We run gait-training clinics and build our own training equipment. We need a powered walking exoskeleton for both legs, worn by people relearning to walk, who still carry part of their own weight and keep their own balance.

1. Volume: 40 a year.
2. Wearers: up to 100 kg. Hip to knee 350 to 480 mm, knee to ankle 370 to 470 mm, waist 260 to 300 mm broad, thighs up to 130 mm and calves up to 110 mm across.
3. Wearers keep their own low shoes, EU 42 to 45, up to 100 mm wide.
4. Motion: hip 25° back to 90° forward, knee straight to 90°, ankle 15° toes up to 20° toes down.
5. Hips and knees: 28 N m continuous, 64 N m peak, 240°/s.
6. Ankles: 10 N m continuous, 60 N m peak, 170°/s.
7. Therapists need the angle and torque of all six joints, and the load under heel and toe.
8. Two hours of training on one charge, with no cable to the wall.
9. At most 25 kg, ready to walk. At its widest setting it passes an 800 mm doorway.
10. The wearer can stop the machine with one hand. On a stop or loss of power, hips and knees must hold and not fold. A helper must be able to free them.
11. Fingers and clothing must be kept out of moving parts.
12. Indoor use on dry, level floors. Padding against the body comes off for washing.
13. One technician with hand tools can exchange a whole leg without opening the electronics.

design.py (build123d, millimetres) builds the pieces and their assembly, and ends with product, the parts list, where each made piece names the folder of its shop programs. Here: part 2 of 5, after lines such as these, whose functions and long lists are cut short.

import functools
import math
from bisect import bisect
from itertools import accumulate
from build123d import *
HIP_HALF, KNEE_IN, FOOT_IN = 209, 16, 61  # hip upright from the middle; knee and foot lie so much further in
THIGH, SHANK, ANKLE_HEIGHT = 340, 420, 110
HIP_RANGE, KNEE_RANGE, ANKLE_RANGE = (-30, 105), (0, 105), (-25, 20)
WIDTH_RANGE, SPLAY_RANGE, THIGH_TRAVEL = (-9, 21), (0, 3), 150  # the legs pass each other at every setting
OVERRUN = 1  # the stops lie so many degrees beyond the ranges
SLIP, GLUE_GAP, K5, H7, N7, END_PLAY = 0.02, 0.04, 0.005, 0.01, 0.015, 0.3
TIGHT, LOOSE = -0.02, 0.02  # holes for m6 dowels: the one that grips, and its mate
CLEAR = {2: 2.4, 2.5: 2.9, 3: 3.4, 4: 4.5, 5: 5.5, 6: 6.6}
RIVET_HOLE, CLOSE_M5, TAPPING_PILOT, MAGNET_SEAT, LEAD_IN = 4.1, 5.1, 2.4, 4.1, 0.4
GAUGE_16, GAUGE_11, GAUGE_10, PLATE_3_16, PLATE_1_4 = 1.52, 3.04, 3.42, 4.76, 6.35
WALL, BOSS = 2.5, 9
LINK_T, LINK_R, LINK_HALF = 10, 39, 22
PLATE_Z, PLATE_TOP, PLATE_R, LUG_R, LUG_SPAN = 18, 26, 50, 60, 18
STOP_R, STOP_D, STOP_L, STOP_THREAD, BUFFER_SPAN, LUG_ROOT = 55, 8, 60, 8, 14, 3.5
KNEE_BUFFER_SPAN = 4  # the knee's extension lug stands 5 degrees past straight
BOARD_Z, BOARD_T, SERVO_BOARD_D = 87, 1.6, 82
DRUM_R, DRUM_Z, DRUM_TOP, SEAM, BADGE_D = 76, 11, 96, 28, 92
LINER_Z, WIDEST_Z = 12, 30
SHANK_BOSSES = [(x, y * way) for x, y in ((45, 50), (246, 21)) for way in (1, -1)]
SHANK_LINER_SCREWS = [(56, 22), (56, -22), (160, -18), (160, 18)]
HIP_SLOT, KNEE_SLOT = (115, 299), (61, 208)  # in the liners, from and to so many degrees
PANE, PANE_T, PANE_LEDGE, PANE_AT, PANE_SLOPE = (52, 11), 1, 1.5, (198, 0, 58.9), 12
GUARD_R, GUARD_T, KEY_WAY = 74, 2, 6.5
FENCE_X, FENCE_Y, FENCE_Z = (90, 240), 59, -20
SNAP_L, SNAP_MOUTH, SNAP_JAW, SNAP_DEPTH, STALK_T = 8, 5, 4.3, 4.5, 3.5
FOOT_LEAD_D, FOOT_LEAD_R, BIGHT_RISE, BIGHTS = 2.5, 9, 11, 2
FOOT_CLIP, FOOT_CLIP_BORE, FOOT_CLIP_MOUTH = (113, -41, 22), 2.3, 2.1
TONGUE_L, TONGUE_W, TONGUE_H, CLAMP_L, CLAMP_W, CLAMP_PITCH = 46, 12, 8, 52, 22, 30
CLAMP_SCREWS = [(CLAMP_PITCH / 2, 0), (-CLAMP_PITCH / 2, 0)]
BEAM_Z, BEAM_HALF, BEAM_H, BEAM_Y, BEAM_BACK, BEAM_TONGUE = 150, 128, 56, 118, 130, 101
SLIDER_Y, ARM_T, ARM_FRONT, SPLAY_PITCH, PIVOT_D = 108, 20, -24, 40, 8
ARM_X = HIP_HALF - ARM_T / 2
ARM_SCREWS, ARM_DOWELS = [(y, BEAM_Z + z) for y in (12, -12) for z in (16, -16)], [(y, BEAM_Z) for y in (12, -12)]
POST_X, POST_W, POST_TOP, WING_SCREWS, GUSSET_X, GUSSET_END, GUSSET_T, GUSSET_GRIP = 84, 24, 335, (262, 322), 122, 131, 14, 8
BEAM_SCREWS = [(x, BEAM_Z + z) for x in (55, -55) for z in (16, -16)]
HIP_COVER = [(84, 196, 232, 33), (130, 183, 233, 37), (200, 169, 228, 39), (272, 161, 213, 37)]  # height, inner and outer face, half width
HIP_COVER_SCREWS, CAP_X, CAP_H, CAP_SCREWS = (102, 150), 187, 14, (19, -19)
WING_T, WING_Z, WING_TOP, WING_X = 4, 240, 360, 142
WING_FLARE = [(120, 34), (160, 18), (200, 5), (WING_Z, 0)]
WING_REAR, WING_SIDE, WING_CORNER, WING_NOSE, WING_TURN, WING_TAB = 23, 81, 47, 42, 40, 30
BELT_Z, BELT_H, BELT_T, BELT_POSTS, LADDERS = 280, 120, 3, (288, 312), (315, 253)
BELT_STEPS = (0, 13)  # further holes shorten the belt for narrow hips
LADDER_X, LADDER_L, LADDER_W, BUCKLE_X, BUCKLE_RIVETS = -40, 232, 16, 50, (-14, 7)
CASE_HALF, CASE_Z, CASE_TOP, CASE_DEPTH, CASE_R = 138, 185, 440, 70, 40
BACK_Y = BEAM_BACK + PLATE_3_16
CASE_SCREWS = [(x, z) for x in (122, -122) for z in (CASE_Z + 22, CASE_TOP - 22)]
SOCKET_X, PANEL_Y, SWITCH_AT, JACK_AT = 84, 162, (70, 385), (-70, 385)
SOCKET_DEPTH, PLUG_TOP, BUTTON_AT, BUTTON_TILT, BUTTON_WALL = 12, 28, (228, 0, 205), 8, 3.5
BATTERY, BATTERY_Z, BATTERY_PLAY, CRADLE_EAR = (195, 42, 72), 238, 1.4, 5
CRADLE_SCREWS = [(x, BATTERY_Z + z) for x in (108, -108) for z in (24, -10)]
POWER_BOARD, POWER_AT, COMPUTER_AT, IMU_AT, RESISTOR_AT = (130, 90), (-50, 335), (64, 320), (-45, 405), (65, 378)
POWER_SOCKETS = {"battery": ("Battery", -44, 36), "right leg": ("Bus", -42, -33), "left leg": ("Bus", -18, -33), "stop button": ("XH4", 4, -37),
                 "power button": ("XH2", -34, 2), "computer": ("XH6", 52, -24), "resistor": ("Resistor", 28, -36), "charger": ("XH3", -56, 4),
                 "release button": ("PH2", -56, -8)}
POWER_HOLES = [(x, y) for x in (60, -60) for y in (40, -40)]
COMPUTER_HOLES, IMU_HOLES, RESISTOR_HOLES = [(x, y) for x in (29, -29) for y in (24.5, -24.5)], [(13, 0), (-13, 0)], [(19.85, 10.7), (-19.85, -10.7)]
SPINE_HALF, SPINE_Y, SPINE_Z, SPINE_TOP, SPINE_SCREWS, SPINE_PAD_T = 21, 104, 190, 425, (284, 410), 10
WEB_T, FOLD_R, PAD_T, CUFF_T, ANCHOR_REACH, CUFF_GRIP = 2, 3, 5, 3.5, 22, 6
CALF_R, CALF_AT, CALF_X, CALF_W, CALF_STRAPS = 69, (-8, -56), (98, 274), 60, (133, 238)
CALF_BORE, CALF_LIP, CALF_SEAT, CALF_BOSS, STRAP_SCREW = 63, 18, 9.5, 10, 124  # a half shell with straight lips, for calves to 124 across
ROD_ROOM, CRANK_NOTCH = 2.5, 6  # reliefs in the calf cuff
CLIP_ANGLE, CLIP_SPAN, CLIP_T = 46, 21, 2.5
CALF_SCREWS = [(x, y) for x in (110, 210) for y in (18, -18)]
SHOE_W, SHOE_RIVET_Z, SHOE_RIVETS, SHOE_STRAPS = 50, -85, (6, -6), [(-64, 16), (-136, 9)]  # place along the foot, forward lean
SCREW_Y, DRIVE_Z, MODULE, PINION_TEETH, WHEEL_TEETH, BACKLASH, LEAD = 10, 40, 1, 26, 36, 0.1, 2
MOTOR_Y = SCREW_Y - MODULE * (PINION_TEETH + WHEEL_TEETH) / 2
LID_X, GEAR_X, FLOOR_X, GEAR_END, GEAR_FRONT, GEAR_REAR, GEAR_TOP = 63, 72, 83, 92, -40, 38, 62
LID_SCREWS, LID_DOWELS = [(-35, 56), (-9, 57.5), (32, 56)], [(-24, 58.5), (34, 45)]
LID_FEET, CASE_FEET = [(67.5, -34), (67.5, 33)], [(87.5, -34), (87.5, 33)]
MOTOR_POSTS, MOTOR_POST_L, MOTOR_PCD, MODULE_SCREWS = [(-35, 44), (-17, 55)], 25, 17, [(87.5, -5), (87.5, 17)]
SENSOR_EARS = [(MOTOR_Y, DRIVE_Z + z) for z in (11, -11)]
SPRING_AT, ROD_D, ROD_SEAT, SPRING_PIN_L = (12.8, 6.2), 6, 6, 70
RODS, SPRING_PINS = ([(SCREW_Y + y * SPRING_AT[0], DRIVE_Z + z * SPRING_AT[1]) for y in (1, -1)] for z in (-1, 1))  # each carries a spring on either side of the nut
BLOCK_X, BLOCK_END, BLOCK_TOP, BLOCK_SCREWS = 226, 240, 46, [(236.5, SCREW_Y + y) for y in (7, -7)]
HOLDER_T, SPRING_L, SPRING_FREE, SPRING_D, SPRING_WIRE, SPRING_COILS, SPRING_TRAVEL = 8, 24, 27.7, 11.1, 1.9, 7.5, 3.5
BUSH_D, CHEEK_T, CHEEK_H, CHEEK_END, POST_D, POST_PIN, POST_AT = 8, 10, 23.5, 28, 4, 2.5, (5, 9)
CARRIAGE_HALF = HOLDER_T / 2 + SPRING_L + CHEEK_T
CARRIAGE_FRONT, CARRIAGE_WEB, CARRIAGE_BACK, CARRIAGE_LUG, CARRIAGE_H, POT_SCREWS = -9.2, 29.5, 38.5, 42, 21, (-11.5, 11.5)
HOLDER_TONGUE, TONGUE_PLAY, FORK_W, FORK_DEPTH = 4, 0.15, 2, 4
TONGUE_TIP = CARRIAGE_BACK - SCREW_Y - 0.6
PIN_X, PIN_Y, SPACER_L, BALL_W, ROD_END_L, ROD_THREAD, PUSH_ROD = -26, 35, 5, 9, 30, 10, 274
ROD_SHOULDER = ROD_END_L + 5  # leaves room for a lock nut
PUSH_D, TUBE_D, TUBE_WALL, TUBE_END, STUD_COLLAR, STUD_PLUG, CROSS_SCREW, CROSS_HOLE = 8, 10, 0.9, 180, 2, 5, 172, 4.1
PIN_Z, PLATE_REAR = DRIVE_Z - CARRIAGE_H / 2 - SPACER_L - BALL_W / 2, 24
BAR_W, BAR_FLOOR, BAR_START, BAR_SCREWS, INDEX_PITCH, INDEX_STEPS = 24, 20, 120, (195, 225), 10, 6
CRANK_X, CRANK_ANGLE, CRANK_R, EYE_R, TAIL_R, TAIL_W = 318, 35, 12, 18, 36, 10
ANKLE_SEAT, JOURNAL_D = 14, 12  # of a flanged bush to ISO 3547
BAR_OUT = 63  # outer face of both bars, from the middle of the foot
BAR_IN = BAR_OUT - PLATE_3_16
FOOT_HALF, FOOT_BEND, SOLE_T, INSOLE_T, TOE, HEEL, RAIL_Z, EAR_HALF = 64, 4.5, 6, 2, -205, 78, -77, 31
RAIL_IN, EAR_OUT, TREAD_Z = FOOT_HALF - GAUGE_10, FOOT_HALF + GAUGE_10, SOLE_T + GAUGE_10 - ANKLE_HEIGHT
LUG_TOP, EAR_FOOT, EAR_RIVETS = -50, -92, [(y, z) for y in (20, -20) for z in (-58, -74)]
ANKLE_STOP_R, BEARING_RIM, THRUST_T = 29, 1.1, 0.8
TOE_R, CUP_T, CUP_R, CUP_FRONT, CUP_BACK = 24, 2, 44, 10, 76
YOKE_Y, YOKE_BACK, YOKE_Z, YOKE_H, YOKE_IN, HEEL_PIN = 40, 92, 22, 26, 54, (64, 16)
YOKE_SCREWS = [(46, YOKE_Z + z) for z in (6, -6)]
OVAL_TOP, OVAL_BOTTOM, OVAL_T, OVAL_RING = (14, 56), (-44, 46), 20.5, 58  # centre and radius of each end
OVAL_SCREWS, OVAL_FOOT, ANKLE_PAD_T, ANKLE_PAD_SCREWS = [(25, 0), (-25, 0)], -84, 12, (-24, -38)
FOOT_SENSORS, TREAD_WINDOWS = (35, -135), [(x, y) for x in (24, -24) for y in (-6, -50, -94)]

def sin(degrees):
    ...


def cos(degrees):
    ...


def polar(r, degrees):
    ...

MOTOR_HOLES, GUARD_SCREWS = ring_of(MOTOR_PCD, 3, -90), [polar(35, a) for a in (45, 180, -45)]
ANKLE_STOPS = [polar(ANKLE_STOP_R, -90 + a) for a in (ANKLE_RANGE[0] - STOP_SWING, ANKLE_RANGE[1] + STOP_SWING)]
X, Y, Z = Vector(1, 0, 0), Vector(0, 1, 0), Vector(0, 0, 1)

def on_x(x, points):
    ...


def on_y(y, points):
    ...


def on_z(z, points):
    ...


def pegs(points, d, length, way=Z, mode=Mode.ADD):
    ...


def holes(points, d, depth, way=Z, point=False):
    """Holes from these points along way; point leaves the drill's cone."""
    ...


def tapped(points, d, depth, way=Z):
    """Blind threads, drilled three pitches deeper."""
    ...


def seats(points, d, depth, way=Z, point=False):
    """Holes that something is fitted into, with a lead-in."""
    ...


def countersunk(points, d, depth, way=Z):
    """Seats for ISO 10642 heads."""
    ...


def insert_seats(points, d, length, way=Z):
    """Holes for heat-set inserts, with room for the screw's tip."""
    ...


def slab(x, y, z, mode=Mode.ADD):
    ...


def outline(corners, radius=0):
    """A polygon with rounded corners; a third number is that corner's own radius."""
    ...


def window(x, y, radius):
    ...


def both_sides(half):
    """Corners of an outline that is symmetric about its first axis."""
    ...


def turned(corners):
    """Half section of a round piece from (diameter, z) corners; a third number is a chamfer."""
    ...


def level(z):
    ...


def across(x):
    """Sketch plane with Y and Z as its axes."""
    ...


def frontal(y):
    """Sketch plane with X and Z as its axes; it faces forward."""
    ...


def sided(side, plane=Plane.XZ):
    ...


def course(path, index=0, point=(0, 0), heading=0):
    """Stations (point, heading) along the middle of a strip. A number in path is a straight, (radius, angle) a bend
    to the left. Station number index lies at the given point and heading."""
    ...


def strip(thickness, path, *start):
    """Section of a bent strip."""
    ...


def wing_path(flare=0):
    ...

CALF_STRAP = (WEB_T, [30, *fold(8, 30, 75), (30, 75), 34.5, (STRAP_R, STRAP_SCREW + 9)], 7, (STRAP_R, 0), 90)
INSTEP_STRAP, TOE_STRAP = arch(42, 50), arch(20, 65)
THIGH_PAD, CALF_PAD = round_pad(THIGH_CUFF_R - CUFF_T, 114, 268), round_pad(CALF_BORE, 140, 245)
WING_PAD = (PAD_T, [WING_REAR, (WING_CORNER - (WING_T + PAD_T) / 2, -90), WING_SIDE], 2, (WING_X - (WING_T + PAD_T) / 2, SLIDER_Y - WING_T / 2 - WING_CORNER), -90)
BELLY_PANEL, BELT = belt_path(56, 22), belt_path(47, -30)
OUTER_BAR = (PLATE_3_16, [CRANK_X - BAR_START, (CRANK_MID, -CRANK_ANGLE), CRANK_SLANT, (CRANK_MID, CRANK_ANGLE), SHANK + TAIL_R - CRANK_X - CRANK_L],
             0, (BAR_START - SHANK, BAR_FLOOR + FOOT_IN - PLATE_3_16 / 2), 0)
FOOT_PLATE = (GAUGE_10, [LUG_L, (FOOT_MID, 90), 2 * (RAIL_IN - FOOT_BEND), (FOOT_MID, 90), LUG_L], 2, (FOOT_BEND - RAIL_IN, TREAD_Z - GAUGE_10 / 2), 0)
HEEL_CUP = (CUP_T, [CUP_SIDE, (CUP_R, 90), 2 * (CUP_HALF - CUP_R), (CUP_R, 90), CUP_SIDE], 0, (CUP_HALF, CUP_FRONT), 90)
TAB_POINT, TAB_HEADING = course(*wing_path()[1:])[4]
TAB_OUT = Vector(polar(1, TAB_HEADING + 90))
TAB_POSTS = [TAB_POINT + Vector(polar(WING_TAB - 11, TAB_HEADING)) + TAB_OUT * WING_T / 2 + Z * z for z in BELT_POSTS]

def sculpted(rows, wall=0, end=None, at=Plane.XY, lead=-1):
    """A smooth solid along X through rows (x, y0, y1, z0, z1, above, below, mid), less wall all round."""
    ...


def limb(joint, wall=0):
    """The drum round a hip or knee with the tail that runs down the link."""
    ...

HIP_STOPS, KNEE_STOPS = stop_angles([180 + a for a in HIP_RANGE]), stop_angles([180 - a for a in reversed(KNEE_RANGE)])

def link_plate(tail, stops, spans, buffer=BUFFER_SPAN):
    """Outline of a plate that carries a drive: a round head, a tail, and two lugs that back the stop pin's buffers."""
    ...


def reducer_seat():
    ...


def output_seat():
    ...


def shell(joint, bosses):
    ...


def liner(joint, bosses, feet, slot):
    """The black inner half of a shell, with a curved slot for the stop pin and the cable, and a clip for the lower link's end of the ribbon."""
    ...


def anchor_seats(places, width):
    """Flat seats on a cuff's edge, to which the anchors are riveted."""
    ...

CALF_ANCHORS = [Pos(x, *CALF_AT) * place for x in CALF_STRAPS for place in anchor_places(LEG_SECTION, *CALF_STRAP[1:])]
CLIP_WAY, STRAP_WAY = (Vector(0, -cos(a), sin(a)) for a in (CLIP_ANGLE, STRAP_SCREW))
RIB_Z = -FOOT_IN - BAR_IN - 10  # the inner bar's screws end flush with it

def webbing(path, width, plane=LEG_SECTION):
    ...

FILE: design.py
# ---------------------------------------------------------------- Shank
@functools.cache
def make_shank_plate(side):
    tail = [(0, -42), (98, -42), (118, -24), (BLOCK_END + 0.5, -24), (BLOCK_END + 0.5, PLATE_REAR), (GEAR_END + 2, PLATE_REAR), (GEAR_END + 2, 41), (0, 41)]
    with BuildPart() as part:
        extrude(level(PLATE_Z) * link_plate(tail, KNEE_STOPS, (45, LUG_SPAN), KNEE_BUFFER_SPAN), PLATE_TOP - PLATE_Z)
        reducer_seat()
        extrude(window((57, 260), (-BAR_W / 2 - 0.25, BAR_W / 2 + 0.25), 4), BAR_FLOOR, mode=Mode.SUBTRACT)  # guides the ankle bar
        extrude(window((GEAR_X, FLOOR_X), (-30, 27), 3.5), PLATE_TOP, mode=Mode.SUBTRACT)  # room for the gears
        holes(on_z(0, LID_FEET + CASE_FEET), CLEAR[4], PLATE_TOP)
        holes(on_z(0, LID_FEET + CASE_FEET), 7.5, PLATE_Z + 4)
        holes(on_z(0, SHANK_LINER_SCREWS + BLOCK_SCREWS), 3, PLATE_TOP)
        holes(on_z(0, CALF_SCREWS), 4, PLATE_TOP)
        holes([(x, 0, 0) for x in BAR_SCREWS], 5, PLATE_TOP)
        sided(side)
    return part.part


PANE_PLACE = Pos(PANE_AT) * Rot(0, PANE_SLOPE, 0)


@functools.cache
def make_shank_shell():
    with BuildPart() as part:
        add(shell("knee", SHANK_BOSSES))
        with BuildSketch(level(50)):
            with Locations((122, 0)):
                SlotOverall(34, 9)  # air for the ankle motor
                Rectangle(36, 2, mode=Mode.SUBTRACT)  # keeps fingers out
        extrude(amount=40, mode=Mode.SUBTRACT)
        for ledge, depth in ((0, 5), (PANE_LEDGE, -5)):  # window onto the carriage
            with BuildSketch(Plane(PANE_PLACE)):
                SlotOverall(PANE[0] - 2 * ledge, PANE[1] - 2 * ledge, rotation=90)
            extrude(amount=depth, mode=Mode.SUBTRACT)
    return part.part


@functools.cache
def make_window_pane():
    with BuildPart() as part:
        with BuildSketch():
            SlotOverall(PANE[0] - 0.5, PANE[1] - 0.5, rotation=90)
        extrude(amount=PANE_T)
    return part.part


@functools.cache
def make_shank_liner(side):
    (top, end), roof, clip = FENCE_X, SEAM - 3, Plane(FOOT_CLIP, x_dir=Y, z_dir=X)
    with BuildPart() as part:
        slab(FENCE_X, (PLATE_REAR - 2, FENCE_Y), (FENCE_Z, roof))  # a fence that, with the calf cuff, keeps fingers from the carriage
        slab((top + 2, end), (0, FENCE_Y - 2), (FENCE_Z, roof - 2), Mode.SUBTRACT)
        holes([(0, *CALF_AT)], 2 * CALF_R + 2, end, X)
        add(limb("knee", WALL / 2), mode=Mode.SUBTRACT)
        add(liner("knee", SHANK_BOSSES, SHANK_LINER_SCREWS, KNEE_SLOT))
        slab((228, 270), (-BAR_W / 2 - 0.6, BAR_W / 2 + 0.6), (14.6, BAR_FLOOR + 0.6), Mode.SUBTRACT)
        slab((228, BLOCK_END + 1), (-24.5, PLATE_REAR + 0.5), (PLATE_Z - 0.4, PLATE_TOP), Mode.SUBTRACT)
        extrude(window((top + 4, 196), (PLATE_REAR - 0.5, 46), 2), roof, mode=Mode.SUBTRACT)  # the rod end
        extrude(window((180, 246), (31, 50), 2), roof - 2.5, mode=Mode.SUBTRACT)  # the push rod
        slab((242, 270), (-9.5, -6.5), (SEAM - 4, SEAM), Mode.SUBTRACT)  # the foot's lead is laid in here
        extrude(clip * window((-SNAP_JAW, SNAP_JAW), (LINER_Z + 2 - FOOT_CLIP[2], FOOT_LEAD_D), 0), SNAP_L)  # and gripped here, in front of the motor
        holes([FOOT_CLIP], FOOT_CLIP_BORE, SNAP_L, X)
        extrude(clip * window((-FOOT_CLIP_MOUTH / 2, FOOT_CLIP_MOUTH / 2), (0, FOOT_LEAD_D), 0), SNAP_L, mode=Mode.SUBTRACT)
        holes(on_z(0, SHANK_LINER_SCREWS), CLEAR[3], PLATE_Z)
        holes(on_z(0, SHANK_LINER_SCREWS), 6.2, PLATE_Z - 3)
        holes(on_z(0, CALF_SCREWS), CALF_BOSS + 2, PLATE_Z)
        holes([(x, 0, 0) for x in BAR_SCREWS], 11, PLATE_Z)
        sided(side)
    return part.part


@functools.cache
def make_calf_cuff(side):
    """Open at the front over its whole width, so that the wearer steps back into it."""
    (top, bottom), (y, z), shortest = CALF_X, CALF_AT, INDEX_STEPS * INDEX_PITCH
    travel, heel = carriage_place(ANKLE_RANGE[0] - OVERRUN, shortest)
    pin = Vector(travel + PIN_X, PIN_Y, PIN_Z)
    with BuildPart() as part:
        with BuildSketch(across(top)):
            with Locations((y - CALF_R, z)):
                SlotCenterToCenter(2 * CALF_R, 2 * CALF_R)
            add(window((-19, 18), (RIB_Z, RIB_Z + 16), 3))  # backs the inner bar
        extrude(amount=bottom - top)
        slab((top, 220), (0, PLATE_REAR - 1), (-10, DRUM_Z))
        extrude(level(DRUM_Z) * window((top + 1, bottom - 1), (y - CALF_LIP, 100), 8), -200, mode=Mode.INTERSECT)
        pegs(on_z(DRUM_Z, CALF_SCREWS), CALF_BOSS, PLATE_Z - DRUM_Z)
        for place in CALF_ANCHORS:
            extrude(Plane(place).offset(-1) * window((9, ANCHOR_REACH + 8), (-14, 14), 3), -12)
        with BuildSketch(across(top)):
            with Locations((y - CALF_R, z)):
                SlotCenterToCenter(2 * CALF_R, 2 * CALF_BORE)
        extrude(amount=bottom - top, mode=Mode.SUBTRACT)
        slab((top, bottom), (-BAR_W / 2 - 0.45, BAR_W / 2 + 0.45), (-FOOT_IN - BAR_OUT, z), Mode.SUBTRACT)  # guides the inner bar
        slab((CRANK_X - shortest, bottom), (-13, 13), (z + CALF_BORE + 1.5, DRUM_Z), Mode.SUBTRACT)  # the outer bar's crank, with the shank set short
        slab((bottom - CRANK_NOTCH, bottom), (-13, 13), (z, DRUM_Z), Mode.SUBTRACT)
        holes([pin], TUBE_D + 2 * ROD_ROOM, PUSH_ROD, heel - pin)  # the push rod, with the shank set short and the toes down
        anchor_seats(CALF_ANCHORS, CALF_W)
        holes([(x, 0, RIB_Z) for x in BAR_SCREWS], CLEAR[5], 10)
        holes([(x, 0, -10) for x in BAR_SCREWS], 11, 25)
        holes(on_z(PLATE_Z, CALF_SCREWS), CLEAR[4], 20, -Z)
        holes(on_z(CALF_SEAT, CALF_SCREWS), 8, 20, -Z)
        holes(on_z(-60, [*CALF_SCREWS, SHANK_BOSSES[2]]), 5, 80, -Z)  # ways for the driver
        holes(on_z(DRUM_Z, SHANK_BOSSES[2:]), KEY_WAY, 30, -Z)
        holes([Vector(x, y, z) for x in CALF_STRAPS], 4, CALF_BORE + 4, STRAP_WAY)  # heat-set inserts
        holes([Vector(x, y, z) for x in CALF_STRAPS], CLEAR[3], CALF_R + 1, STRAP_WAY)
        sided(side)
    return part.part


@functools.cache
def make_calf_pad():
    with BuildPart() as part:
        webbing(CALF_PAD, 164)
    return part.part


@functools.cache
def make_calf_strap():
    with BuildPart() as part:
        webbing(CALF_STRAP, CALF_W)
        holes([(0, 0, 0)], CLEAR[3], CALF_R, STRAP_WAY)
    return part.part


@functools.cache
def make_strap_clip():
    """The X that is sewn to a calf strap and keeps it spread over the shin."""
    seat = CALF_BORE
    with BuildPart() as part:
        with BuildSketch(level(seat - 10)):
            with GridLocations(0, 53, 1, 2):
                Circle(28)
                Circle(23, mode=Mode.SUBTRACT)
            Circle(6)
            Rectangle(CALF_W, 2 * seat * sin(CLIP_SPAN), mode=Mode.INTERSECT)
        extrude(amount=15)
        pegs([(-CALF_W, 0, 0)], 2 * (seat + CLIP_T), 2 * CALF_W, X, Mode.INTERSECT)
        pegs([(0, 0, seat)], 8, CLIP_T + 0.2)
        holes([(-CALF_W, 0, 0)], 2 * seat, 2 * CALF_W, X)
        holes([(x, 0, 0) for x in (1.5, -1.5)], 1.6, 2 * seat)
    return part.part


def ankle_bar_outline(index_d):
    """The index holes set the shank's length."""
    with BuildSketch() as sketch:
        add(window((BAR_START - SHANK, 0), (-BAR_W / 2, BAR_W / 2), 4))
        Circle(EYE_R)
        add(window((0, TAIL_R), (-TAIL_W / 2, TAIL_W / 2), 3))  # swings between the stops
        fillet(sketch.vertices().filter_by(lambda v: abs(math.hypot(v.X, v.Y) - EYE_R) < 0.01 and abs(v.Y) > 1), 3)
        first = BAR_SCREWS[0] - SHANK - INDEX_STEPS * INDEX_PITCH
        with Locations(*[(x, 0) for x in range(first, BAR_SCREWS[1] - SHANK + INDEX_STEPS * INDEX_PITCH + 1, INDEX_PITCH)]):
            Circle(index_d / 2, mode=Mode.SUBTRACT)
        with Locations(*[(x, 0) for x in ANKLE_PAD_SCREWS]):
            Circle(1.5, mode=Mode.SUBTRACT)
    return sketch.face()


@functools.cache
def make_outer_bar():
    with BuildPart() as part:
        webbing(OUTER_BAR, 2 * EYE_R + 2, Plane.XZ)
        extrude(ankle_bar_outline(CLEAR[5]), 100, mode=Mode.INTERSECT)
        seats([(0, 0, BAR_IN)], ANKLE_SEAT, 10)
    return part.part


@functools.cache
def make_inner_bar():
    with BuildPart() as part:
        extrude(level(BAR_IN) * ankle_bar_outline(5), PLATE_3_16)
        seats([(0, 0, BAR_IN)], ANKLE_SEAT, 10)
    return part.part


# ---------------------------------------------------------------- Ankle drive
SCREW_AXIS, MOTOR_AXIS = (SCREW_Y, DRIVE_Z), (MOTOR_Y, DRIVE_Z)


def gear_case_outline():
    return outline([(GEAR_FRONT, PLATE_TOP), (GEAR_REAR, PLATE_TOP), (GEAR_REAR, GEAR_TOP, 5), (GEAR_FRONT, GEAR_TOP, 5)])


@functools.cache
def make_gear_case(side):
    with BuildPart() as part:
        extrude(across(GEAR_X) * gear_case_outline(), GEAR_END - GEAR_X)
        with BuildSketch(across(GEAR_X)):
            for centre, teeth in ((SCREW_AXIS, WHEEL_TEETH), (MOTOR_AXIS, PINION_TEETH)):
                with Locations(centre):
                    Circle(MODULE * teeth / 2 + 2)
            add(window((MOTOR_Y - 8, SCREW_Y + 8), (PLATE_TOP - 5, DRIVE_Z + 11), 0))
        extrude(amount=FLOOR_X - GEAR_X, mode=Mode.SUBTRACT)
        seats(on_x(GEAR_END, [SCREW_AXIS]), 17 - N7, 6, -X)  # seat of a 706
        holes(on_x(GEAR_END, [SCREW_AXIS]), 14, 10, -X)
        seats(on_x(FLOOR_X, [MOTOR_AXIS]), 11 + H7, 5, X)  # a 685 slides in
        holes(on_x(FLOOR_X, [MOTOR_AXIS]), 8.5, 10, X)
        seats(on_x(GEAR_END, RODS), ROD_D + SLIP, ROD_SEAT, -X, point=True)
        tapped(on_x(GEAR_X, LID_SCREWS), 3, 8, X)
        seats(on_x(GEAR_X, LID_DOWELS), 3 + TIGHT, 6, X, point=True)
        tapped(on_x(GEAR_END, MOTOR_POSTS), 3, 6, -X)
        tapped(on_z(PLATE_TOP, CASE_FEET), 4, 9.5)
        tapped(on_z(GEAR_TOP, MODULE_SCREWS), 3, 7.5, -Z)
        sided(side)
    return part.part


@functools.cache
def make_gear_lid(side):
    with BuildPart() as part:
        extrude(across(LID_X) * gear_case_outline(), GEAR_X - LID_X)
        seats(on_x(LID_X, [SCREW_AXIS]), 17 - N7, 6, X)
        holes(on_x(LID_X, [SCREW_AXIS]), 14, 10, X)
        seats(on_x(GEAR_X, [MOTOR_AXIS]), 11 + H7, 5 + END_PLAY, -X)
        holes(on_x(GEAR_X, [MOTOR_AXIS]), 8.5, 10, -X)
        holes(on_x(LID_X, LID_SCREWS), CLEAR[3], 10, X)
        seats(on_x(GEAR_X, LID_DOWELS), 3 + LOOSE, 10, -X)
        tapped(on_x(LID_X, SENSOR_EARS), 2, 5, X)
        tapped(on_z(PLATE_TOP, LID_FEET), 4, 9.5)
        sided(side)
    return part.part


def involute_gear(teeth):
    """Spur gear outline, 20 degrees, with a tooth on +X."""
    pitch = MODULE * teeth / 2
    base, root, tip = pitch * cos(20), pitch - 1.25 * MODULE, pitch + MODULE
    roll = lambda r: math.degrees(math.tan(a := math.acos(min(base / r, 1))) - a)
    half = lambda r: math.degrees((math.pi * MODULE / 2 - BACKLASH) / 2 / pitch) + roll(pitch) - roll(r)
    with BuildSketch() as sketch:
        with BuildLine():
            for k in range(teeth):
                at = 360 * k / teeth
                for way in (1, -1):
                    ThreePointArc(*[polar(r, at + way * half(r)) for r in (root, pitch, tip)])
                Line(polar(tip, at - half(tip)), polar(tip, at + half(tip)))
                Line(polar(root, at + half(root)), polar(root, at + 360 / teeth - half(root)))
        make_face()
    return sketch.face()


PINION_FACE, WHEEL_FACE = (GEAR_X + 1.5, FLOOR_X - 1.5), (GEAR_X + 2, FLOOR_X - 2)
PINION_SHAFT = [(5 + K5, LID_X - 6, LEAD_IN), (5 + K5, GEAR_X), (6.6, GEAR_X), (6.6, FLOOR_X), (5 + K5, FLOOR_X), (5 + K5, GEAR_END + 7, LEAD_IN)]
WHEEL_HUB = (LID_X + 6.1, GEAR_END - 6)  # 0.1 short, so that the lock nut sets the thrust bearings
WHEEL_BORE, KEY_W = 6, 2  # DIN 6885 key 2 x 2


@functools.cache
def make_pinion():
    with BuildPart() as part:
        revolve(turned([(0, PINION_SHAFT[0][1]), *PINION_SHAFT, (0, PINION_SHAFT[-1][1])]), Axis.Z)
        extrude(level(PINION_FACE[0]) * involute_gear(PINION_TEETH), PINION_FACE[1] - PINION_FACE[0])
    return part.part


@functools.cache
def make_wheel():
    with BuildPart() as part:
        pegs([(0, 0, WHEEL_HUB[0])], 11, WHEEL_HUB[1] - WHEEL_HUB[0])
        extrude(level(WHEEL_FACE[0]) * involute_gear(WHEEL_TEETH), WHEEL_FACE[1] - WHEEL_FACE[0])
        holes([(0, 0, 0)], WHEEL_BORE, GEAR_END)
        slab((0, WHEEL_BORE / 2 + 1), (-KEY_W / 2, KEY_W / 2), (0, GEAR_END), Mode.SUBTRACT)
    return part.part


@functools.cache
def make_motor_plate():
    posts = [(y - MOTOR_Y, z - DRIVE_Z) for y, z in MOTOR_POSTS]
    with BuildPart() as part:
        with BuildSketch():
            add(outline([(11, -12.5), (11, 19.5), (-4, 19.5), (-18.5, 8), (-18.5, -2), (-9, -12.5)], 3))
            Circle(5.05, mode=Mode.SUBTRACT)
            with Locations(*MOTOR_HOLES):
                Circle(CLEAR[2] / 2, mode=Mode.SUBTRACT)
            with Locations(*posts):
                Circle(CLEAR[3] / 2, mode=Mode.SUBTRACT)
        extrude(amount=GAUGE_11)
    return part.part


@functools.cache
def make_end_block():
    with BuildPart() as part:
        extrude(across(BLOCK_X) * outline([(-19, PLATE_TOP), (19, PLATE_TOP), (19, BLOCK_TOP, 4), (-19, BLOCK_TOP, 4)]), BLOCK_END - BLOCK_X)
        seats([(BLOCK_X, 0, DRIVE_Z)], 9 + H7, 4 + END_PLAY, X)  # a 684 floats
        holes([(BLOCK_X, 0, DRIVE_Z)], 7, 15, X)
        seats([(BLOCK_X, y - SCREW_Y, z) for y, z in RODS], ROD_D + SLIP, ROD_SEAT, X, point=True)
        holes([(x, y - SCREW_Y, PLATE_TOP) for x, y in BLOCK_SCREWS], CLEAR[3], 30)
    return part.part

@functools.cache
def make_carriage(side):
    half, gap, low, high = CARRIAGE_HALF, CARRIAGE_HALF - CHEEK_T, DRIVE_Z - CARRIAGE_H / 2, DRIVE_Z + CARRIAGE_H / 2
    with BuildPart() as part:
        slab((-half, half), (CARRIAGE_FRONT, CARRIAGE_WEB + 1), (low, high))
        extrude(frontal(CARRIAGE_BACK) * outline([(-half, low), (half, low), (half, high - 7), (gap - 6, high), (-half, high)]), CARRIAGE_BACK - CARRIAGE_WEB)
        slab((-half, PIN_X + 8), (CARRIAGE_WEB, CARRIAGE_LUG), (low, high))
        under, over = DRIVE_Z - CHEEK_H / 2, DRIVE_Z + CHEEK_H / 2  # the cheeks seat the springs all round; the one toward the ankle slopes with the shell
        extrude(frontal(CHEEK_END) * outline([(-half, under), (half, under), (half, high), (gap + 2, over), (-half, over)]), CHEEK_END - CARRIAGE_FRONT)
        slab((-gap, gap), (-20, CARRIAGE_WEB), (under, over), Mode.SUBTRACT)
        reach, flank = HOLDER_T / 2 + SPRING_TRAVEL + 1.5, HOLDER_TONGUE / 2 + TONGUE_PLAY  # the holder's tongue slides on the slot's greased flanks, and never meets its ends
        extrude(frontal(CARRIAGE_BACK) * window((-reach, reach), (DRIVE_Z - flank, DRIVE_Z + flank), 1.9), CARRIAGE_BACK - CARRIAGE_WEB, mode=Mode.SUBTRACT)
        holes(on_x(-half, [SCREW_AXIS]), 17, 2 * half, X)
        for way in (1, -1):
            seats(on_x(-way * half, RODS), BUSH_D, CHEEK_T, X * way)  # the bushes are pressed flush by a stepped mandrel
        holes(on_x(half, SPRING_PINS), ROD_D + 0.5, CHEEK_T, -X)
        seats(on_x(-half, SPRING_PINS), ROD_D + TIGHT, CHEEK_T, X)  # the pins are pressed down to the anvil that this cheek lies on
        tapped([(x, CARRIAGE_BACK, DRIVE_Z) for x in POT_SCREWS], 2, 5, -Y)
        tapped([(PIN_X, PIN_Y, low)], 6, 14)
        sided(side)
    return part.part


@functools.cache
def make_nut_holder():
    """Rides on the ball nut between the springs, clear of the rods and pins; its tongue points along +X and keeps the nut from turning."""
    web = CARRIAGE_WEB - SCREW_Y - 0.6
    with BuildPart() as part:
        with BuildSketch(level(-HOLDER_T / 2)):
            add(outline(both_sides([(-19, CHEEK_H / 2, 4), (web, CHEEK_H / 2, 1), (web, HOLDER_TONGUE / 2, 0), (TONGUE_TIP, HOLDER_TONGUE / 2, 0.5)])))
            Circle(7, mode=Mode.SUBTRACT)  # M14 x 1 nose of the ball nut
            with Locations(*[(y - SCREW_Y, z - DRIVE_Z) for y, z in RODS + SPRING_PINS]):
                Circle(ROD_D / 2 + 0.4, mode=Mode.SUBTRACT)
        extrude(amount=HOLDER_T)
        for way in (1, -1):
            seats([(k * POST_AT[0], k * POST_AT[1], -way * HOLDER_T / 2) for k in (1, -1)], POST_PIN, HOLDER_T, Z * way)
        slab((TONGUE_TIP - FORK_DEPTH, TONGUE_TIP), (-HOLDER_TONGUE, HOLDER_TONGUE), (-FORK_W / 2, FORK_W / 2), Mode.SUBTRACT)  # a fork moves the wiper's lever, and leaves it free sideways
    return part.part


@functools.cache
def make_series_spring():
    with BuildPart() as part:
        pegs([(0, 0, 0)], SPRING_D, SPRING_L)
        holes([(0, 0, 0)], SPRING_D - 2 * SPRING_WIRE, SPRING_L)
    return part.part


@functools.cache
def make_stop_post():
    """Beyond the springs' travel two of them carry the thrust, one each side of the screw, so that the nut isn't tilted."""
    with BuildPart() as part:
        pin, deep, long = POST_PIN - TIGHT, HOLDER_T / 2 - 0.2, SPRING_L - SPRING_TRAVEL
        revolve(turned([(0, -deep), (pin, -deep, 0.3), (pin, 0), (POST_D, 0), (POST_D, long, 0.3), (0, long)]), Axis.Z)
    return part.part


def rod_thread():
    """The M6 end that goes into a rod end, measured from the ball's middle."""
    return [(0, ROD_END_L - ROD_THREAD), (6, ROD_END_L - ROD_THREAD, 0.7), (6, ROD_SHOULDER - 2), (4.6, ROD_SHOULDER - 2), (4.6, ROD_SHOULDER)]


@functools.cache
def make_push_rod():
    """Slides in the rod tube, with a cross hole for each of the shank's lengths."""
    steps = [PUSH_ROD - CROSS_SCREW + k * INDEX_PITCH for k in range(-INDEX_STEPS, INDEX_STEPS + 1)]
    with BuildPart() as part:
        revolve(turned([*rod_thread(), (PUSH_D, ROD_SHOULDER), (PUSH_D, steps[-1] + 9, 0.7), (0, steps[-1] + 9)]), Axis.Z)
        holes([(-PUSH_D, 0, z) for z in steps], CROSS_HOLE, 2 * PUSH_D, X)
    return part.part


@functools.cache
def make_rod_tube():
    with BuildPart() as part:
        add(make_ring(TUBE_D - 2 * TUBE_WALL, TUBE_D, ROD_SHOULDER + STUD_COLLAR, TUBE_END))
        holes([(-TUBE_D, 0, CROSS_SCREW)], CROSS_HOLE, 2 * TUBE_D, X)
    return part.part


@functools.cache
def make_rod_stud():
    with BuildPart() as part:
        plug, seam = TUBE_D - 2 * TUBE_WALL - 0.1, ROD_SHOULDER + STUD_COLLAR
        revolve(turned([*rod_thread(), (TUBE_D, ROD_SHOULDER), (TUBE_D, seam), (plug, seam), (plug, seam + STUD_PLUG, LEAD_IN), (0, seam + STUD_PLUG)]), Axis.Z)
    return part.part


# ---------------------------------------------------------------- Foot
def sole_outline(inset=0):
    half = RAIL_IN - FOOT_BEND - inset
    return outline([(half, HEEL - inset, 30), (-half, HEEL - inset, 30), (-half, TOE + inset, TOE_R), (half, TOE + inset, TOE_R)])


@functools.cache
def make_foot_plate():
    floor = TREAD_Z - GAUGE_10 - 1
    side_view = [(TOE + TOE_R, floor), (45, floor), (45, RAIL_Z, 5), (EAR_HALF, RAIL_Z + 8, 8), (EAR_HALF, LUG_TOP, 6), (-EAR_HALF, LUG_TOP, 6), (-EAR_HALF, RAIL_Z, 8),
                 (-156, RAIL_Z, 20), (TOE + TOE_R, RAIL_Z - 8, 5)]
    with BuildPart() as part:
        webbing(FOOT_PLATE, 400, Plane.XZ)
        extrude(across(0) * outline(side_view), 100, both=True, mode=Mode.INTERSECT)
        extrude(level(TREAD_Z) * sole_outline(), -GAUGE_10)
        with BuildSketch(level(TREAD_Z)):
            with Locations(*TREAD_WINDOWS):
                RectangleRounded(38, 36, 8)
        extrude(amount=-GAUGE_10, mode=Mode.SUBTRACT)
        for way in (1, -1):
            holes(on_x(way * RAIL_IN, EAR_RIVETS), RIVET_HOLE, GAUGE_10, X * way)
            holes(on_x(way * RAIL_IN, [(y + side * cos(lean), SHOE_RIVET_Z + side * sin(lean)) for y, lean in SHOE_STRAPS for side in SHOE_RIVETS]), RIVET_HOLE, GAUGE_10, X * way)
    return part.part


@functools.cache
def make_ankle_ear():
    """Carries the ankle pin, the stops, the heel yoke and the oval cover."""
    top = YOKE_Z + YOKE_H / 2
    side_view = [(EAR_HALF, EAR_FOOT, 12), (EAR_HALF, -4, 8), (53, top - YOKE_H, 4), (53, top, 4), (-12, top, 12), (-EAR_HALF, 10, 12), (-EAR_HALF, EAR_FOOT, 12)]
    with BuildPart() as part:
        extrude(across(0) * outline(side_view), GAUGE_10)
        for points, d in (([(0, 0)], 10), (YOKE_SCREWS + ANKLE_STOPS, CLOSE_M5), (EAR_RIVETS, RIVET_HOLE), ([(0, OVAL_FOOT)], 3), (OVAL_SCREWS, CLEAR[3])):
            holes(on_x(0, points), d, GAUGE_10, X)
    return part.part


@functools.cache
def make_heel_cup():
    """Sets the wearer's ankle on the axis."""
    with BuildPart() as part:
        webbing(HEEL_CUP, LUG_TOP - EAR_FOOT, level((LUG_TOP + EAR_FOOT) / 2))
        holes(on_x(-FOOT_HALF, EAR_RIVETS[:2]), RIVET_HOLE, 2 * FOOT_HALF, X)
    return part.part


@functools.cache
def make_sole():
    with BuildPart() as part:
        extrude(sole_outline(), SOLE_T)
    return part.part


@functools.cache
def make_insole():
    with BuildPart() as part:
        extrude(sole_outline(6), INSOLE_T)
    return part.part


@functools.cache
def make_heel_yoke():
    """Joins the two ears behind the heel, and is the ankle drive's crank."""
    half = [(FOOT_HALF, YOKE_Y, 1), (FOOT_HALF, YOKE_BACK, 24), (-FOOT_HALF, YOKE_BACK, 24), (-FOOT_HALF, YOKE_Y, 1),
            (-YOKE_IN, YOKE_Y, 1), (-YOKE_IN, YOKE_BACK - 5, 16), (YOKE_IN, YOKE_BACK - 5, 16), (YOKE_IN, YOKE_Y, 1)]
    with BuildPart() as part:
        extrude(level(YOKE_Z) * outline(half), YOKE_H / 2, both=True)
        for way in (1, -1):
            holes(on_x(way * YOKE_IN, YOKE_SCREWS), 5, FOOT_HALF - YOKE_IN, X * way)
            holes(on_x(way * YOKE_IN, [HEEL_PIN]), 6, FOOT_HALF - YOKE_IN, X * way)
    return part.part


BEARING_FACE, PIN_HEAD, PIN_RIM, PIN_END, PIN_KEY, KEY_PILOT = BAR_IN - BEARING_RIM, 3, 20, 74, 5, (5.1, 7)


@functools.cache
def make_ankle_pin():
    """A key in its threaded end holds it while the nut is tightened."""
    head, journal = BEARING_FACE - PIN_HEAD, JOURNAL_D - SLIP
    with BuildPart() as part:
        revolve(turned([(0, head), (PIN_RIM, head, LEAD_IN), (PIN_RIM, BEARING_FACE), (journal, BEARING_FACE), (journal, FOOT_HALF, 0.3), (10 - SLIP, FOOT_HALF),
                        (10 - SLIP, PIN_END, 0.7), (0, PIN_END)]), Axis.Z)  # M10 x 1
        holes([(0, 0, head)], MAGNET_SEAT, 2)
        holes([(0, 0, PIN_END)], *KEY_PILOT, -Z, point=True)
        hexagon(PIN_KEY, PIN_END - PIN_KEY, PIN_END, Mode.SUBTRACT)
    return part.part


@functools.cache
def make_ankle_pad():
    face = BAR_IN - ANKLE_PAD_T
    with BuildPart() as part:
        with BuildSketch(level(face)):
            with Locations((-17, 0)):
                SlotOverall(70, 2 * EYE_R)
        extrude(amount=ANKLE_PAD_T)
        fillet(part.edges().group_by(Axis.Z)[0], 7)
        holes([(0, 0, BAR_IN)], 25, 5.5, -Z)
        holes([(0, 0, BAR_IN)], 16.3, 9, -Z)  # ankle encoder
        for y in (1, -1):
            slab((-60, 30), (5.2 * y, 9 * y), (BAR_IN - 7, BAR_IN), Mode.SUBTRACT)  # its leads
        holes([(x, 0, face) for x in ANKLE_PAD_SCREWS], CLEAR[3], ANKLE_PAD_T)
        holes([(x, 0, face) for x in ANKLE_PAD_SCREWS], 6.2, ANKLE_PAD_T - 6)
    return part.part


def oval(wall=0):
    """The body of an ankle cover: Y up, Z away from the foot."""
    (top, big), (bottom, small) = OVAL_TOP, OVAL_BOTTOM
    lean = math.degrees(math.asin((big - small) / (top - bottom)))
    with BuildPart() as body:
        with BuildSketch():
            with BuildLine():
                upper = CenterArc((0, top), big - wall, -lean, 180 + 2 * lean)
                lower = CenterArc((0, bottom), small - wall, 180 + lean, 180 - 2 * lean)
                Line(upper @ 1, lower @ 0)
                Line(lower @ 1, upper @ 0)
            make_face()
        extrude(amount=OVAL_T - wall)
        fillet(body.edges().group_by(Axis.Z)[-1], 14 - wall)
    return body.part


@functools.cache
def make_ankle_cover():
    with BuildPart() as part:
        add(oval())
        add(oval(2.2), mode=Mode.SUBTRACT)
        pegs(on_z(0, OVAL_SCREWS), 8, OVAL_T - 1)
        pegs([(0, OVAL_FOOT, 0)], 9, 11)
        insert_seats(on_z(0, OVAL_SCREWS), 3, 4)
        holes([(0, OVAL_FOOT, 0)], CLEAR[3], OVAL_T)
        holes([(0, OVAL_FOOT, 7)], 6.2, OVAL_T)
        with BuildSketch(level(OVAL_T)):
            Circle(OVAL_RING / 2)
            Circle(OVAL_RING / 2 - 2, mode=Mode.SUBTRACT)
        extrude(amount=-0.8, mode=Mode.SUBTRACT)
    return part.part


@functools.cache
def make_instep_strap():
    with BuildPart() as part:
        webbing(INSTEP_STRAP, SHOE_W, Plane.XZ)
    return part.part


@functools.cache
def make_toe_strap():
    with BuildPart() as part:
        webbing(TOE_STRAP, SHOE_W, Plane.XZ)
    return part.part


# ---------------------------------------------------------------- Pelvis
BEAM_EDGES = (BEAM_Z - BEAM_H / 2, BEAM_Z + BEAM_H / 2)
SPLAY_SCREWS = [(ARM_X, BEAM_Z + z / 2) for z in (SPLAY_PITCH, -SPLAY_PITCH)]


@functools.cache
def make_pelvis_beam():
    with BuildPart() as part:
        extrude(frontal(BEAM_BACK) * window((-BEAM_HALF, BEAM_HALF), BEAM_EDGES, 8), BEAM_BACK - BEAM_Y)
        with BuildSketch(frontal(BEAM_Y)):
            with Locations((BEAM_TONGUE, BEAM_Z), (-BEAM_TONGUE, BEAM_Z)):
                SlotOverall(TONGUE_L, TONGUE_W - 0.1)
        extrude(amount=TONGUE_H)
        extrude(frontal(BEAM_BACK) * window((-44, 44), (BEAM_Z - 14, BEAM_Z + 14), 8), 20, mode=Mode.SUBTRACT)
        holes([(way * BEAM_TONGUE + x, BEAM_BACK, BEAM_Z) for way in (1, -1) for x, z in CLAMP_SCREWS], 6, 30, -Y)
        holes(on_y(BEAM_BACK, BEAM_SCREWS), 5, 30, -Y)
    return part.part


@functools.cache
def make_width_slider():
    (low, high), inner, outer = BEAM_EDGES, 50, HIP_HALF + 2
    post, neck = (POST_X - POST_W / 2, POST_X + POST_W / 2), sum(WING_SCREWS) - POST_TOP
    with BuildPart() as part:
        with BuildSketch(level(-LINK_T / 2)):
            add(outline([(inner, low, 6), (outer, low, 4), (outer, high, 4), (post[1], high, 12), (post[1], neck, 12), (GUSSET_END, neck, 8), (GUSSET_END, POST_TOP, 8),
                         (post[0], POST_TOP, 8), (post[0], high, 12), (inner, high, 6)]))
            add(window((POST_X + 4, GUSSET_X), (WING_SCREWS[0] + 9, WING_SCREWS[1] - 9), 8), mode=Mode.SUBTRACT)
            with Locations((BEAM_TONGUE - sum(WIDTH_RANGE) / 2, BEAM_Z)):
                SlotOverall(TONGUE_L + WIDTH_RANGE[1] - WIDTH_RANGE[0], TONGUE_W, mode=Mode.SUBTRACT)
            with Locations((ARM_X, BEAM_Z)):
                for way, start, end in ((90, SPLAY_RANGE[0] - 3, SPLAY_RANGE[1]), (-90, SPLAY_RANGE[0], SPLAY_RANGE[1] + 3)):  # the upper slot ends the splay outward, the lower one inward
                    SlotArc(Edge.make_circle(SPLAY_PITCH / 2, start_angle=way + start, end_angle=way + end), 8.1, mode=Mode.SUBTRACT)
            with Locations(*[(x, z) for x in (POST_X, GUSSET_X) for z in WING_SCREWS]):
                Circle(2, mode=Mode.SUBTRACT)
        extrude(amount=LINK_T)
        for way in (1, -1):
            seats([(ARM_X, BEAM_Z, -way * LINK_T / 2)], PIVOT_D + LOOSE, LINK_T, Z * way)
    return part.part


@functools.cache
def make_pelvis_arm():
    """Built about the splay axis."""
    with BuildPart() as part:
        with BuildSketch(across(-ARM_T / 2)):
            add(outline([(ARM_FRONT, -BEAM_H / 2, 6), (SLIDER_Y, -BEAM_H / 2), (SLIDER_Y, BEAM_H / 2), (ARM_FRONT, BEAM_H / 2, 6)]))
            add(window((24, 82), (-19, 19), 8), mode=Mode.SUBTRACT)
        extrude(amount=ARM_T)
        holes([(-ARM_T / 2, y, z - BEAM_Z) for y, z in ARM_SCREWS], 6, ARM_T, X)
        seats([(ARM_T / 2, y, z - BEAM_Z) for y, z in ARM_DOWELS], 4 + TIGHT, ARM_T / 2 + 0.5, -X, point=True)
        tapped([(0, SLIDER_Y, z - BEAM_Z) for x, z in SPLAY_SCREWS], 8, 16, -Y)
        seats([(0, SLIDER_Y, 0)], PIVOT_D + TIGHT, 13, -Y, point=True)
    return part.part


@functools.cache
def make_hip_upright():
    with BuildPart() as part:
        with BuildSketch() as sketch:
            add(outline(both_sides([(-BEAM_EDGES[1], LINK_HALF, 6), (0, LINK_HALF)])))
            Circle(LINK_R)
            fillet(sketch.vertices().filter_by(lambda v: -LINK_R < v.X < 0), 12)
            add(window((-94, -68), (-10, 10), 7), mode=Mode.SUBTRACT)
        extrude(amount=LINK_T)
        output_seat()
        holes([(-z, y, 0) for y, z in ARM_SCREWS], CLEAR[6], LINK_T)
        seats([(-z, y, 0) for y, z in ARM_DOWELS], 4 + LOOSE, LINK_T)
        holes([(-z, 0, 0) for z in HIP_COVER_SCREWS], 3, LINK_T)
    return part.part


UPRIGHT_ROWS = Plane((0, 0, 0), x_dir=Z, z_dir=X)
BUTTON_WAY = Vector(cos(BUTTON_TILT), 0, sin(BUTTON_TILT))
BUTTON_INSIDE = Vector(BUTTON_AT) - BUTTON_WAY * BUTTON_WALL


@functools.cache
def make_hip_cover(side):
    rows = [(h, -half, half, inner, outer, 4, 4, (inner + outer) / 2) for h, inner, outer, half in HIP_COVER]
    body = lambda wall: sculpted(rows, wall, (12, "flat"), UPRIGHT_ROWS)
    face, top = HIP_HALF + LINK_T, HIP_COVER[-1][0]
    with BuildPart() as part:
        pegs([(face, 0, z) for z in HIP_COVER_SCREWS], BOSS, 20, X)
        pegs([(CAP_X, y, top - 10) for y in CAP_SCREWS], 7, 10)
        add(body(WALL / 2), mode=Mode.INTERSECT)
        add(body(0) - body(WALL))
        slab((150, HIP_HALF + 0.5), (ARM_FRONT - 0.5, 50), (0, BEAM_EDGES[1] + 0.5), Mode.SUBTRACT)  # pelvis arm
        holes([(face, 0, z) for z in HIP_COVER_SCREWS], CLEAR[3], 20, X)
        holes([(face + 6, 0, z) for z in HIP_COVER_SCREWS], 6.2, 20, X)
        holes([(CAP_X, 0, top + 1)], 24, 8, -Z)  # lets the bus plug through
        if side > 0:  # the stop button, beside the wearer's left hand
            pegs([BUTTON_INSIDE], 26, BUTTON_WALL, BUTTON_WAY)
            holes([BUTTON_INSIDE], 16.3, BUTTON_WALL, BUTTON_WAY)
            holes([BUTTON_INSIDE], 24, 2, -BUTTON_WAY)
        holes([(CAP_X, y, top + 1) for y in CAP_SCREWS], TAPPING_PILOT, 12, -Z)
        sided(side, Plane.YZ)
    return part.part


@functools.cache
def make_cover_cap():
    with BuildPart() as part:
        with BuildSketch():
            RectangleRounded(42, 58, 16)
        extrude(amount=CAP_H)
        fillet(part.edges().group_by(Axis.Z)[-1], 6)
        holes([(0, 0, 0)], 16.3, CAP_H)  # M16 cable gland
        holes([(0, 0, 0)], 28, CAP_H - WALL)
        holes([(0, y, 0) for y in CAP_SCREWS], 3.2, CAP_H)
        holes([(0, y, 3) for y in CAP_SCREWS], 6.2, CAP_H)
    return part.part


@functools.cache
def make_waist_wing(side):
    side_view = [(-34, 124, 6), (12, 124, 20), (62, 232, 25), (120, 246), (120, WING_TOP - 12), (30, WING_TOP - 1, 60), (-54, WING_TOP - 1, 14), (-60, 324, 3), (-80, 324),
                 (-80, 276), (-58, 276, 3), (-50, 225, 60)]
    with BuildPart() as part:
        loft([level(z) * strip(*wing_path(flare)) for z, flare in WING_FLARE])
        extrude(level(WING_Z) * strip(*wing_path()), WING_TOP - WING_Z)
        extrude(across(0) * outline(side_view), 250, mode=Mode.INTERSECT)
        middle = (WING_X - WING_CORNER, SLIDER_Y - WING_T / 2 - WING_CORNER)
        with BuildSketch(*[level(z) for z in WING_SCREWS]):  # gussets that bring the belt's pull straight to the slider
            add(outline([middle, (middle[0] + 4, SLIDER_Y), (GUSSET_END + 4, SLIDER_Y, 5), (WING_X + WING_T / 2 - 0.5, middle[1])]))
            with Locations(middle):
                Circle(WING_CORNER, mode=Mode.SUBTRACT)
        extrude(amount=GUSSET_T / 2, both=True)
        holes([(GUSSET_X, SLIDER_Y, z) for z in WING_SCREWS], CLEAR[4], 20, -Y)
        holes([(GUSSET_X, SLIDER_Y - GUSSET_GRIP, z) for z in WING_SCREWS], 8.2, 12, -Y)
        countersunk([(POST_X, SLIDER_Y - WING_T, z) for z in WING_SCREWS], 4, WING_T, Y)
        holes(TAB_POSTS, RIVET_HOLE, WING_T, -TAB_OUT)
        sided(side, Plane.YZ)
    return part.part


@functools.cache
def make_wing_pad():
    with BuildPart() as part:
        webbing(WING_PAD, 96, Plane.XY)
    return part.part


def belt_half(path, rivets):
    front, reach = course(*path[1:])[-1][0].Y, course(*path[1:])[-1][0].X
    webbing(path, BELT_H, level(BELT_Z))
    extrude(frontal(0) * outline([(reach, BELT_Z - BELT_H / 2, 14), (200, BELT_Z - BELT_H / 2), (200, BELT_Z + BELT_H / 2), (reach, BELT_Z + BELT_H / 2, 14)]), 200, mode=Mode.INTERSECT)
    holes([p + Vector(polar(step, TAB_HEADING)) for p in TAB_POSTS for step in BELT_STEPS], RIVET_HOLE, WING_T + BELT_T, -TAB_OUT)
    holes([(x, front - BELT_T, z) for x in rivets for z in LADDERS], RIVET_HOLE, 2 * BELT_T, Y)


@functools.cache
def make_belly_panel():
    with BuildPart() as part:
        belt_half(BELLY_PANEL, [-LADDER_X])
        sided(-1, Plane.YZ)
    return part.part


@functools.cache
def make_belt():
    with BuildPart() as part:
        belt_half(BELT, [BUCKLE_X + x for x in BUCKLE_RIVETS])
    return part.part


def about(centre, points):
    return [(centre[0] + x, centre[1] + z) for x, z in points]


BACK_THREADS = about(POWER_AT, POWER_HOLES) + about(IMU_AT, IMU_HOLES) + about(RESISTOR_AT, RESISTOR_HOLES) + CRADLE_SCREWS


@functools.cache
def make_back_plate():
    with BuildPart() as part:
        with BuildSketch(frontal(BACK_Y)):
            add(window((-CASE_HALF, CASE_HALF), (CASE_Z, CASE_TOP), CASE_R))
            add(outline([(-68, BEAM_EDGES[0], 8), (68, BEAM_EDGES[0], 8), (68, CASE_Z + 1), (-68, CASE_Z + 1)]))
            for way in (1, -1):
                add(window((28 * way, 88 * way), (BATTERY_Z - 26, BATTERY_Z + 26), 10), mode=Mode.SUBTRACT)
        extrude(amount=PLATE_3_16)
        for points, d in ((BEAM_SCREWS, CLEAR[5]), (CASE_SCREWS + [(0, z) for z in SPINE_SCREWS], CLEAR[3]), (BACK_THREADS, 3), (about(COMPUTER_AT, COMPUTER_HOLES), 2.5)):
            holes(on_y(BEAM_BACK, points), d, PLATE_3_16, Y)
    return part.part


def case_body(wall=0):
    with BuildPart() as body:
        extrude(frontal(BACK_Y) * window((wall - CASE_HALF, CASE_HALF - wall), (CASE_Z + wall, CASE_TOP - wall), CASE_R - wall), wall - CASE_DEPTH)
        fillet(body.edges().group_by(Axis.Y)[-1], 24 - wall)
    return body.part


@functools.cache
def make_back_case():
    rear = BACK_Y + CASE_DEPTH
    with BuildPart() as part:
        add(case_body())
        add(case_body(WALL), mode=Mode.SUBTRACT)
        pegs(on_y(BACK_Y, CASE_SCREWS), 16, 14, Y)
        insert_seats(on_y(BACK_Y, CASE_SCREWS), 3, 4, Y)
        holes([(x, PANEL_Y, CASE_TOP) for x in (SOCKET_X, -SOCKET_X)], 20.3, 10, -Z)  # M20 leg sockets
        holes([(0, PANEL_Y, CASE_TOP)], 16.3, 10, -Z)  # 16 mm release button
        holes(on_y(rear, [SWITCH_AT]), 16.3, 5, -Y)  # 16 mm power button
        holes([(JACK_AT[0], rear, JACK_AT[1])], 8.3, 5, -Y)
        with BuildSketch(frontal(rear)):
            with Locations((0, 300), (0, 385)):
                with GridLocations(0, 8, 1, 4):
                    SlotOverall(70, 3)
        extrude(amount=5, mode=Mode.SUBTRACT)
    return part.part


@functools.cache
def make_battery_cradle():
    (long, deep, high), play = BATTERY, 0.8
    x, z = long / 2 + play, (BATTERY_Z - high / 2 - play, BATTERY_Z + high / 2 + play)
    with BuildPart() as part:
        extrude(frontal(BACK_Y) * window((-x - WALL, x + WALL), (z[0] - WALL, z[1] + WALL), 5), -deep - BATTERY_PLAY - WALL)
        for way in (1, -1):
            extrude(frontal(BACK_Y) * window((way * 95, way * 113), (BATTERY_Z - 16, BATTERY_Z + 30), 3), -CRADLE_EAR)
        extrude(frontal(BACK_Y) * window((-x, x), z, 2.5), -deep - BATTERY_PLAY, mode=Mode.SUBTRACT)
        for way in (1, -1):
            extrude(frontal(BACK_Y) * window((way * 8, way * 86), (z[0] + 12, z[1] - 12), 8), -60, mode=Mode.SUBTRACT)
        slab((-70, -30), (BACK_Y, BACK_Y + 32), (z[1] - 1, z[1] + 5), Mode.SUBTRACT)  # battery leads
        holes(on_y(BACK_Y, CRADLE_SCREWS), CLEAR[3], CRADLE_EAR, Y)
    return part.part


@functools.cache
def make_spine():
    with BuildPart() as part:
        extrude(frontal(BEAM_BACK) * window((-SPINE_HALF, SPINE_HALF), (SPINE_Z, SPINE_TOP), 14), BEAM_BACK - SPINE_Y)
        extrude(frontal(BEAM_BACK) * window((WALL - SPINE_HALF, SPINE_HALF - WALL), (SPINE_Z + WALL, SPINE_TOP - WALL), 14 - WALL), BEAM_BACK - SPINE_Y - WALL, mode=Mode.SUBTRACT)
        pegs([(0, BEAM_BACK, z) for z in SPINE_SCREWS], 8, BEAM_BACK - SPINE_Y - 1, -Y)
        holes([(0, BEAM_BACK, z) for z in SPINE_SCREWS], TAPPING_PILOT, 12, -Y)
    return part.part


@functools.cache
def make_spine_pad():
    with BuildPart() as part:
        extrude(frontal(SPINE_Y) * window((-SPINE_HALF, SPINE_HALF), (SPINE_Z, SPINE_TOP), 14), SPINE_PAD_T)
    return part.part


@functools.cache
def make_power_board():
    with BuildPart() as part:
        with BuildSketch():
            RectangleRounded(*POWER_BOARD, 3)
            with Locations(*POWER_HOLES):
                Circle(1.6, mode=Mode.SUBTRACT)
            for name, pitch, d in (("battery", 7.2, 4.5), ("resistor", 3.96, 1.7)):  # pins of the XT60 and VH sockets
                with Locations(POWER_SOCKETS[name][1:]), GridLocations(pitch, 0, 2, 1):
                    Circle(d / 2, mode=Mode.SUBTRACT)
        extrude(amount=BOARD_T)
    return part.part


# ---------------------------------------------------------------- Standard parts
HEADS = {"ISO4762": {2: (3.8, 2, 1.5), 2.5: (4.5, 2.5, 2), 3: (5.5, 3, 2.5), 4: (7, 4, 3), 5: (8.5, 5, 4), 6: (10, 6, 5), 8: (13, 8, 6)},
         "ISO7380": {3: (5.7, 1.65, 2), 4: (7.6, 2.2, 2.5), 5: (9.5, 2.75, 3), 6: (10.5, 3.3, 4)},
         "ISO10642": {4: (8.96, 2.48, 2.5), 6: (13.44, 3.72, 4)}}  # across, high, key
SCREW_NAMES = {"ISO4762": "Cap screw", "ISO7380": "Button screw", "ISO10642": "Countersunk screw"}


def hexagon(flats, z0, z1, mode=Mode.ADD):
    with BuildSketch(level(z0)) as sketch:
        RegularPolygon(flats / 2, 6, major_radius=False)
    extrude(sketch.sketch, z1 - z0, dir=Z, mode=mode)


@functools.cache
def make_screw(standard, d, length):
    wide, high, key = HEADS[standard][d]
    head = {"ISO4762": [(d, 0), (wide, 0), (wide, high, 0.1 * d), (0, high)],
            "ISO7380": [(d, 0), (wide, 0), (wide, 0.15 * high), (0.8 * wide, 0.65 * high), (0.5 * wide, high), (0, high)],
            "ISO10642": [(d, -high), (wide, 0), (0, 0)]}[standard]
    with BuildPart() as part:
        revolve(turned([(0, -length), (d, -length, 0.1 * d), *head]), Axis.Z)
        hexagon(key, head[-1][1] - 0.55 * high, high, Mode.SUBTRACT)
    return part.part


@functools.cache
def make_round(*corners):
    """A bought part that is round, from its half section."""
    with BuildPart() as part:
        revolve(turned(corners), Axis.Z)
    return part.part


def make_ring(bore, outside, z0, z1):
    return make_round((bore, z0), (outside, z0), (outside, z1), (bore, z1))


def make_dowel(d, length):
    return make_round((0, 0), (d, 0, 0.1 * d), (d, length, 0.1 * d), (0, length))


@functools.cache
def make_stop_pin():
    with BuildPart() as part:
        add(make_dowel(STOP_D, STOP_L))
        tapped([(0, 0, STOP_L)], 5, STOP_THREAD, -Z)  # ISO 8735
    return part.part


def make_rivet(grip):
    return make_round((0, 2.4), (4, 1.9), (7, 0), (4, 0), (4, -grip), (7, -grip), (4, -grip - 1.9), (0, -grip - 2.4))


def make_inner_ring(bore, outside, width):
    return make_ring(bore, bore + 0.32 * (outside - bore), 0, width)


def make_outer_ring(bore, outside, width):
    return make_ring(bore + 0.38 * (outside - bore), outside, 0, width)


def make_tapping_screw(length):
    return make_round((0, -length), (2.9, 2.3 - length), (2.9, 0), (5.5, 0), (5.5, 1.4), (3.6, 2.4), (0, 2.4))


@functools.cache
def make_nut(d, flats, high):
    with BuildPart() as part:
        hexagon(flats, 0, high)
        holes([(0, 0, 0)], d, high)
    return part.part


@functools.cache
def make_lock_nut(d, flats, high, collar):
    """A hexagon with a round collar, which holds the nylon ring or faces the bearing; collar is its diameter and its two heights."""
    with BuildPart() as part:
        hexagon(flats, *high)
        pegs([(0, 0, collar[1])], collar[0], collar[2] - collar[1])
        holes([(0, 0, 0)], d, 10)
    return part.part

@functools.cache
def make_cable_tie(wide, high):
    """Drawn tight round a link and its lead."""
    with BuildPart() as part:
        with BuildSketch(across(-1.25)):
            RectangleRounded(wide + 2, high + 2, 1.2)
            RectangleRounded(wide, high, 0.2, mode=Mode.SUBTRACT)
        extrude(amount=2.5)
        slab((-2.2, 2.2), (wide / 2 + 0.5, wide / 2 + 4), (-2.2, 2.2))
    return part.part


@functools.cache
def make_foam_strip():
    with BuildPart() as part:
        slab((-90, 90), (-4, 4), (0, 2))
    return part.part
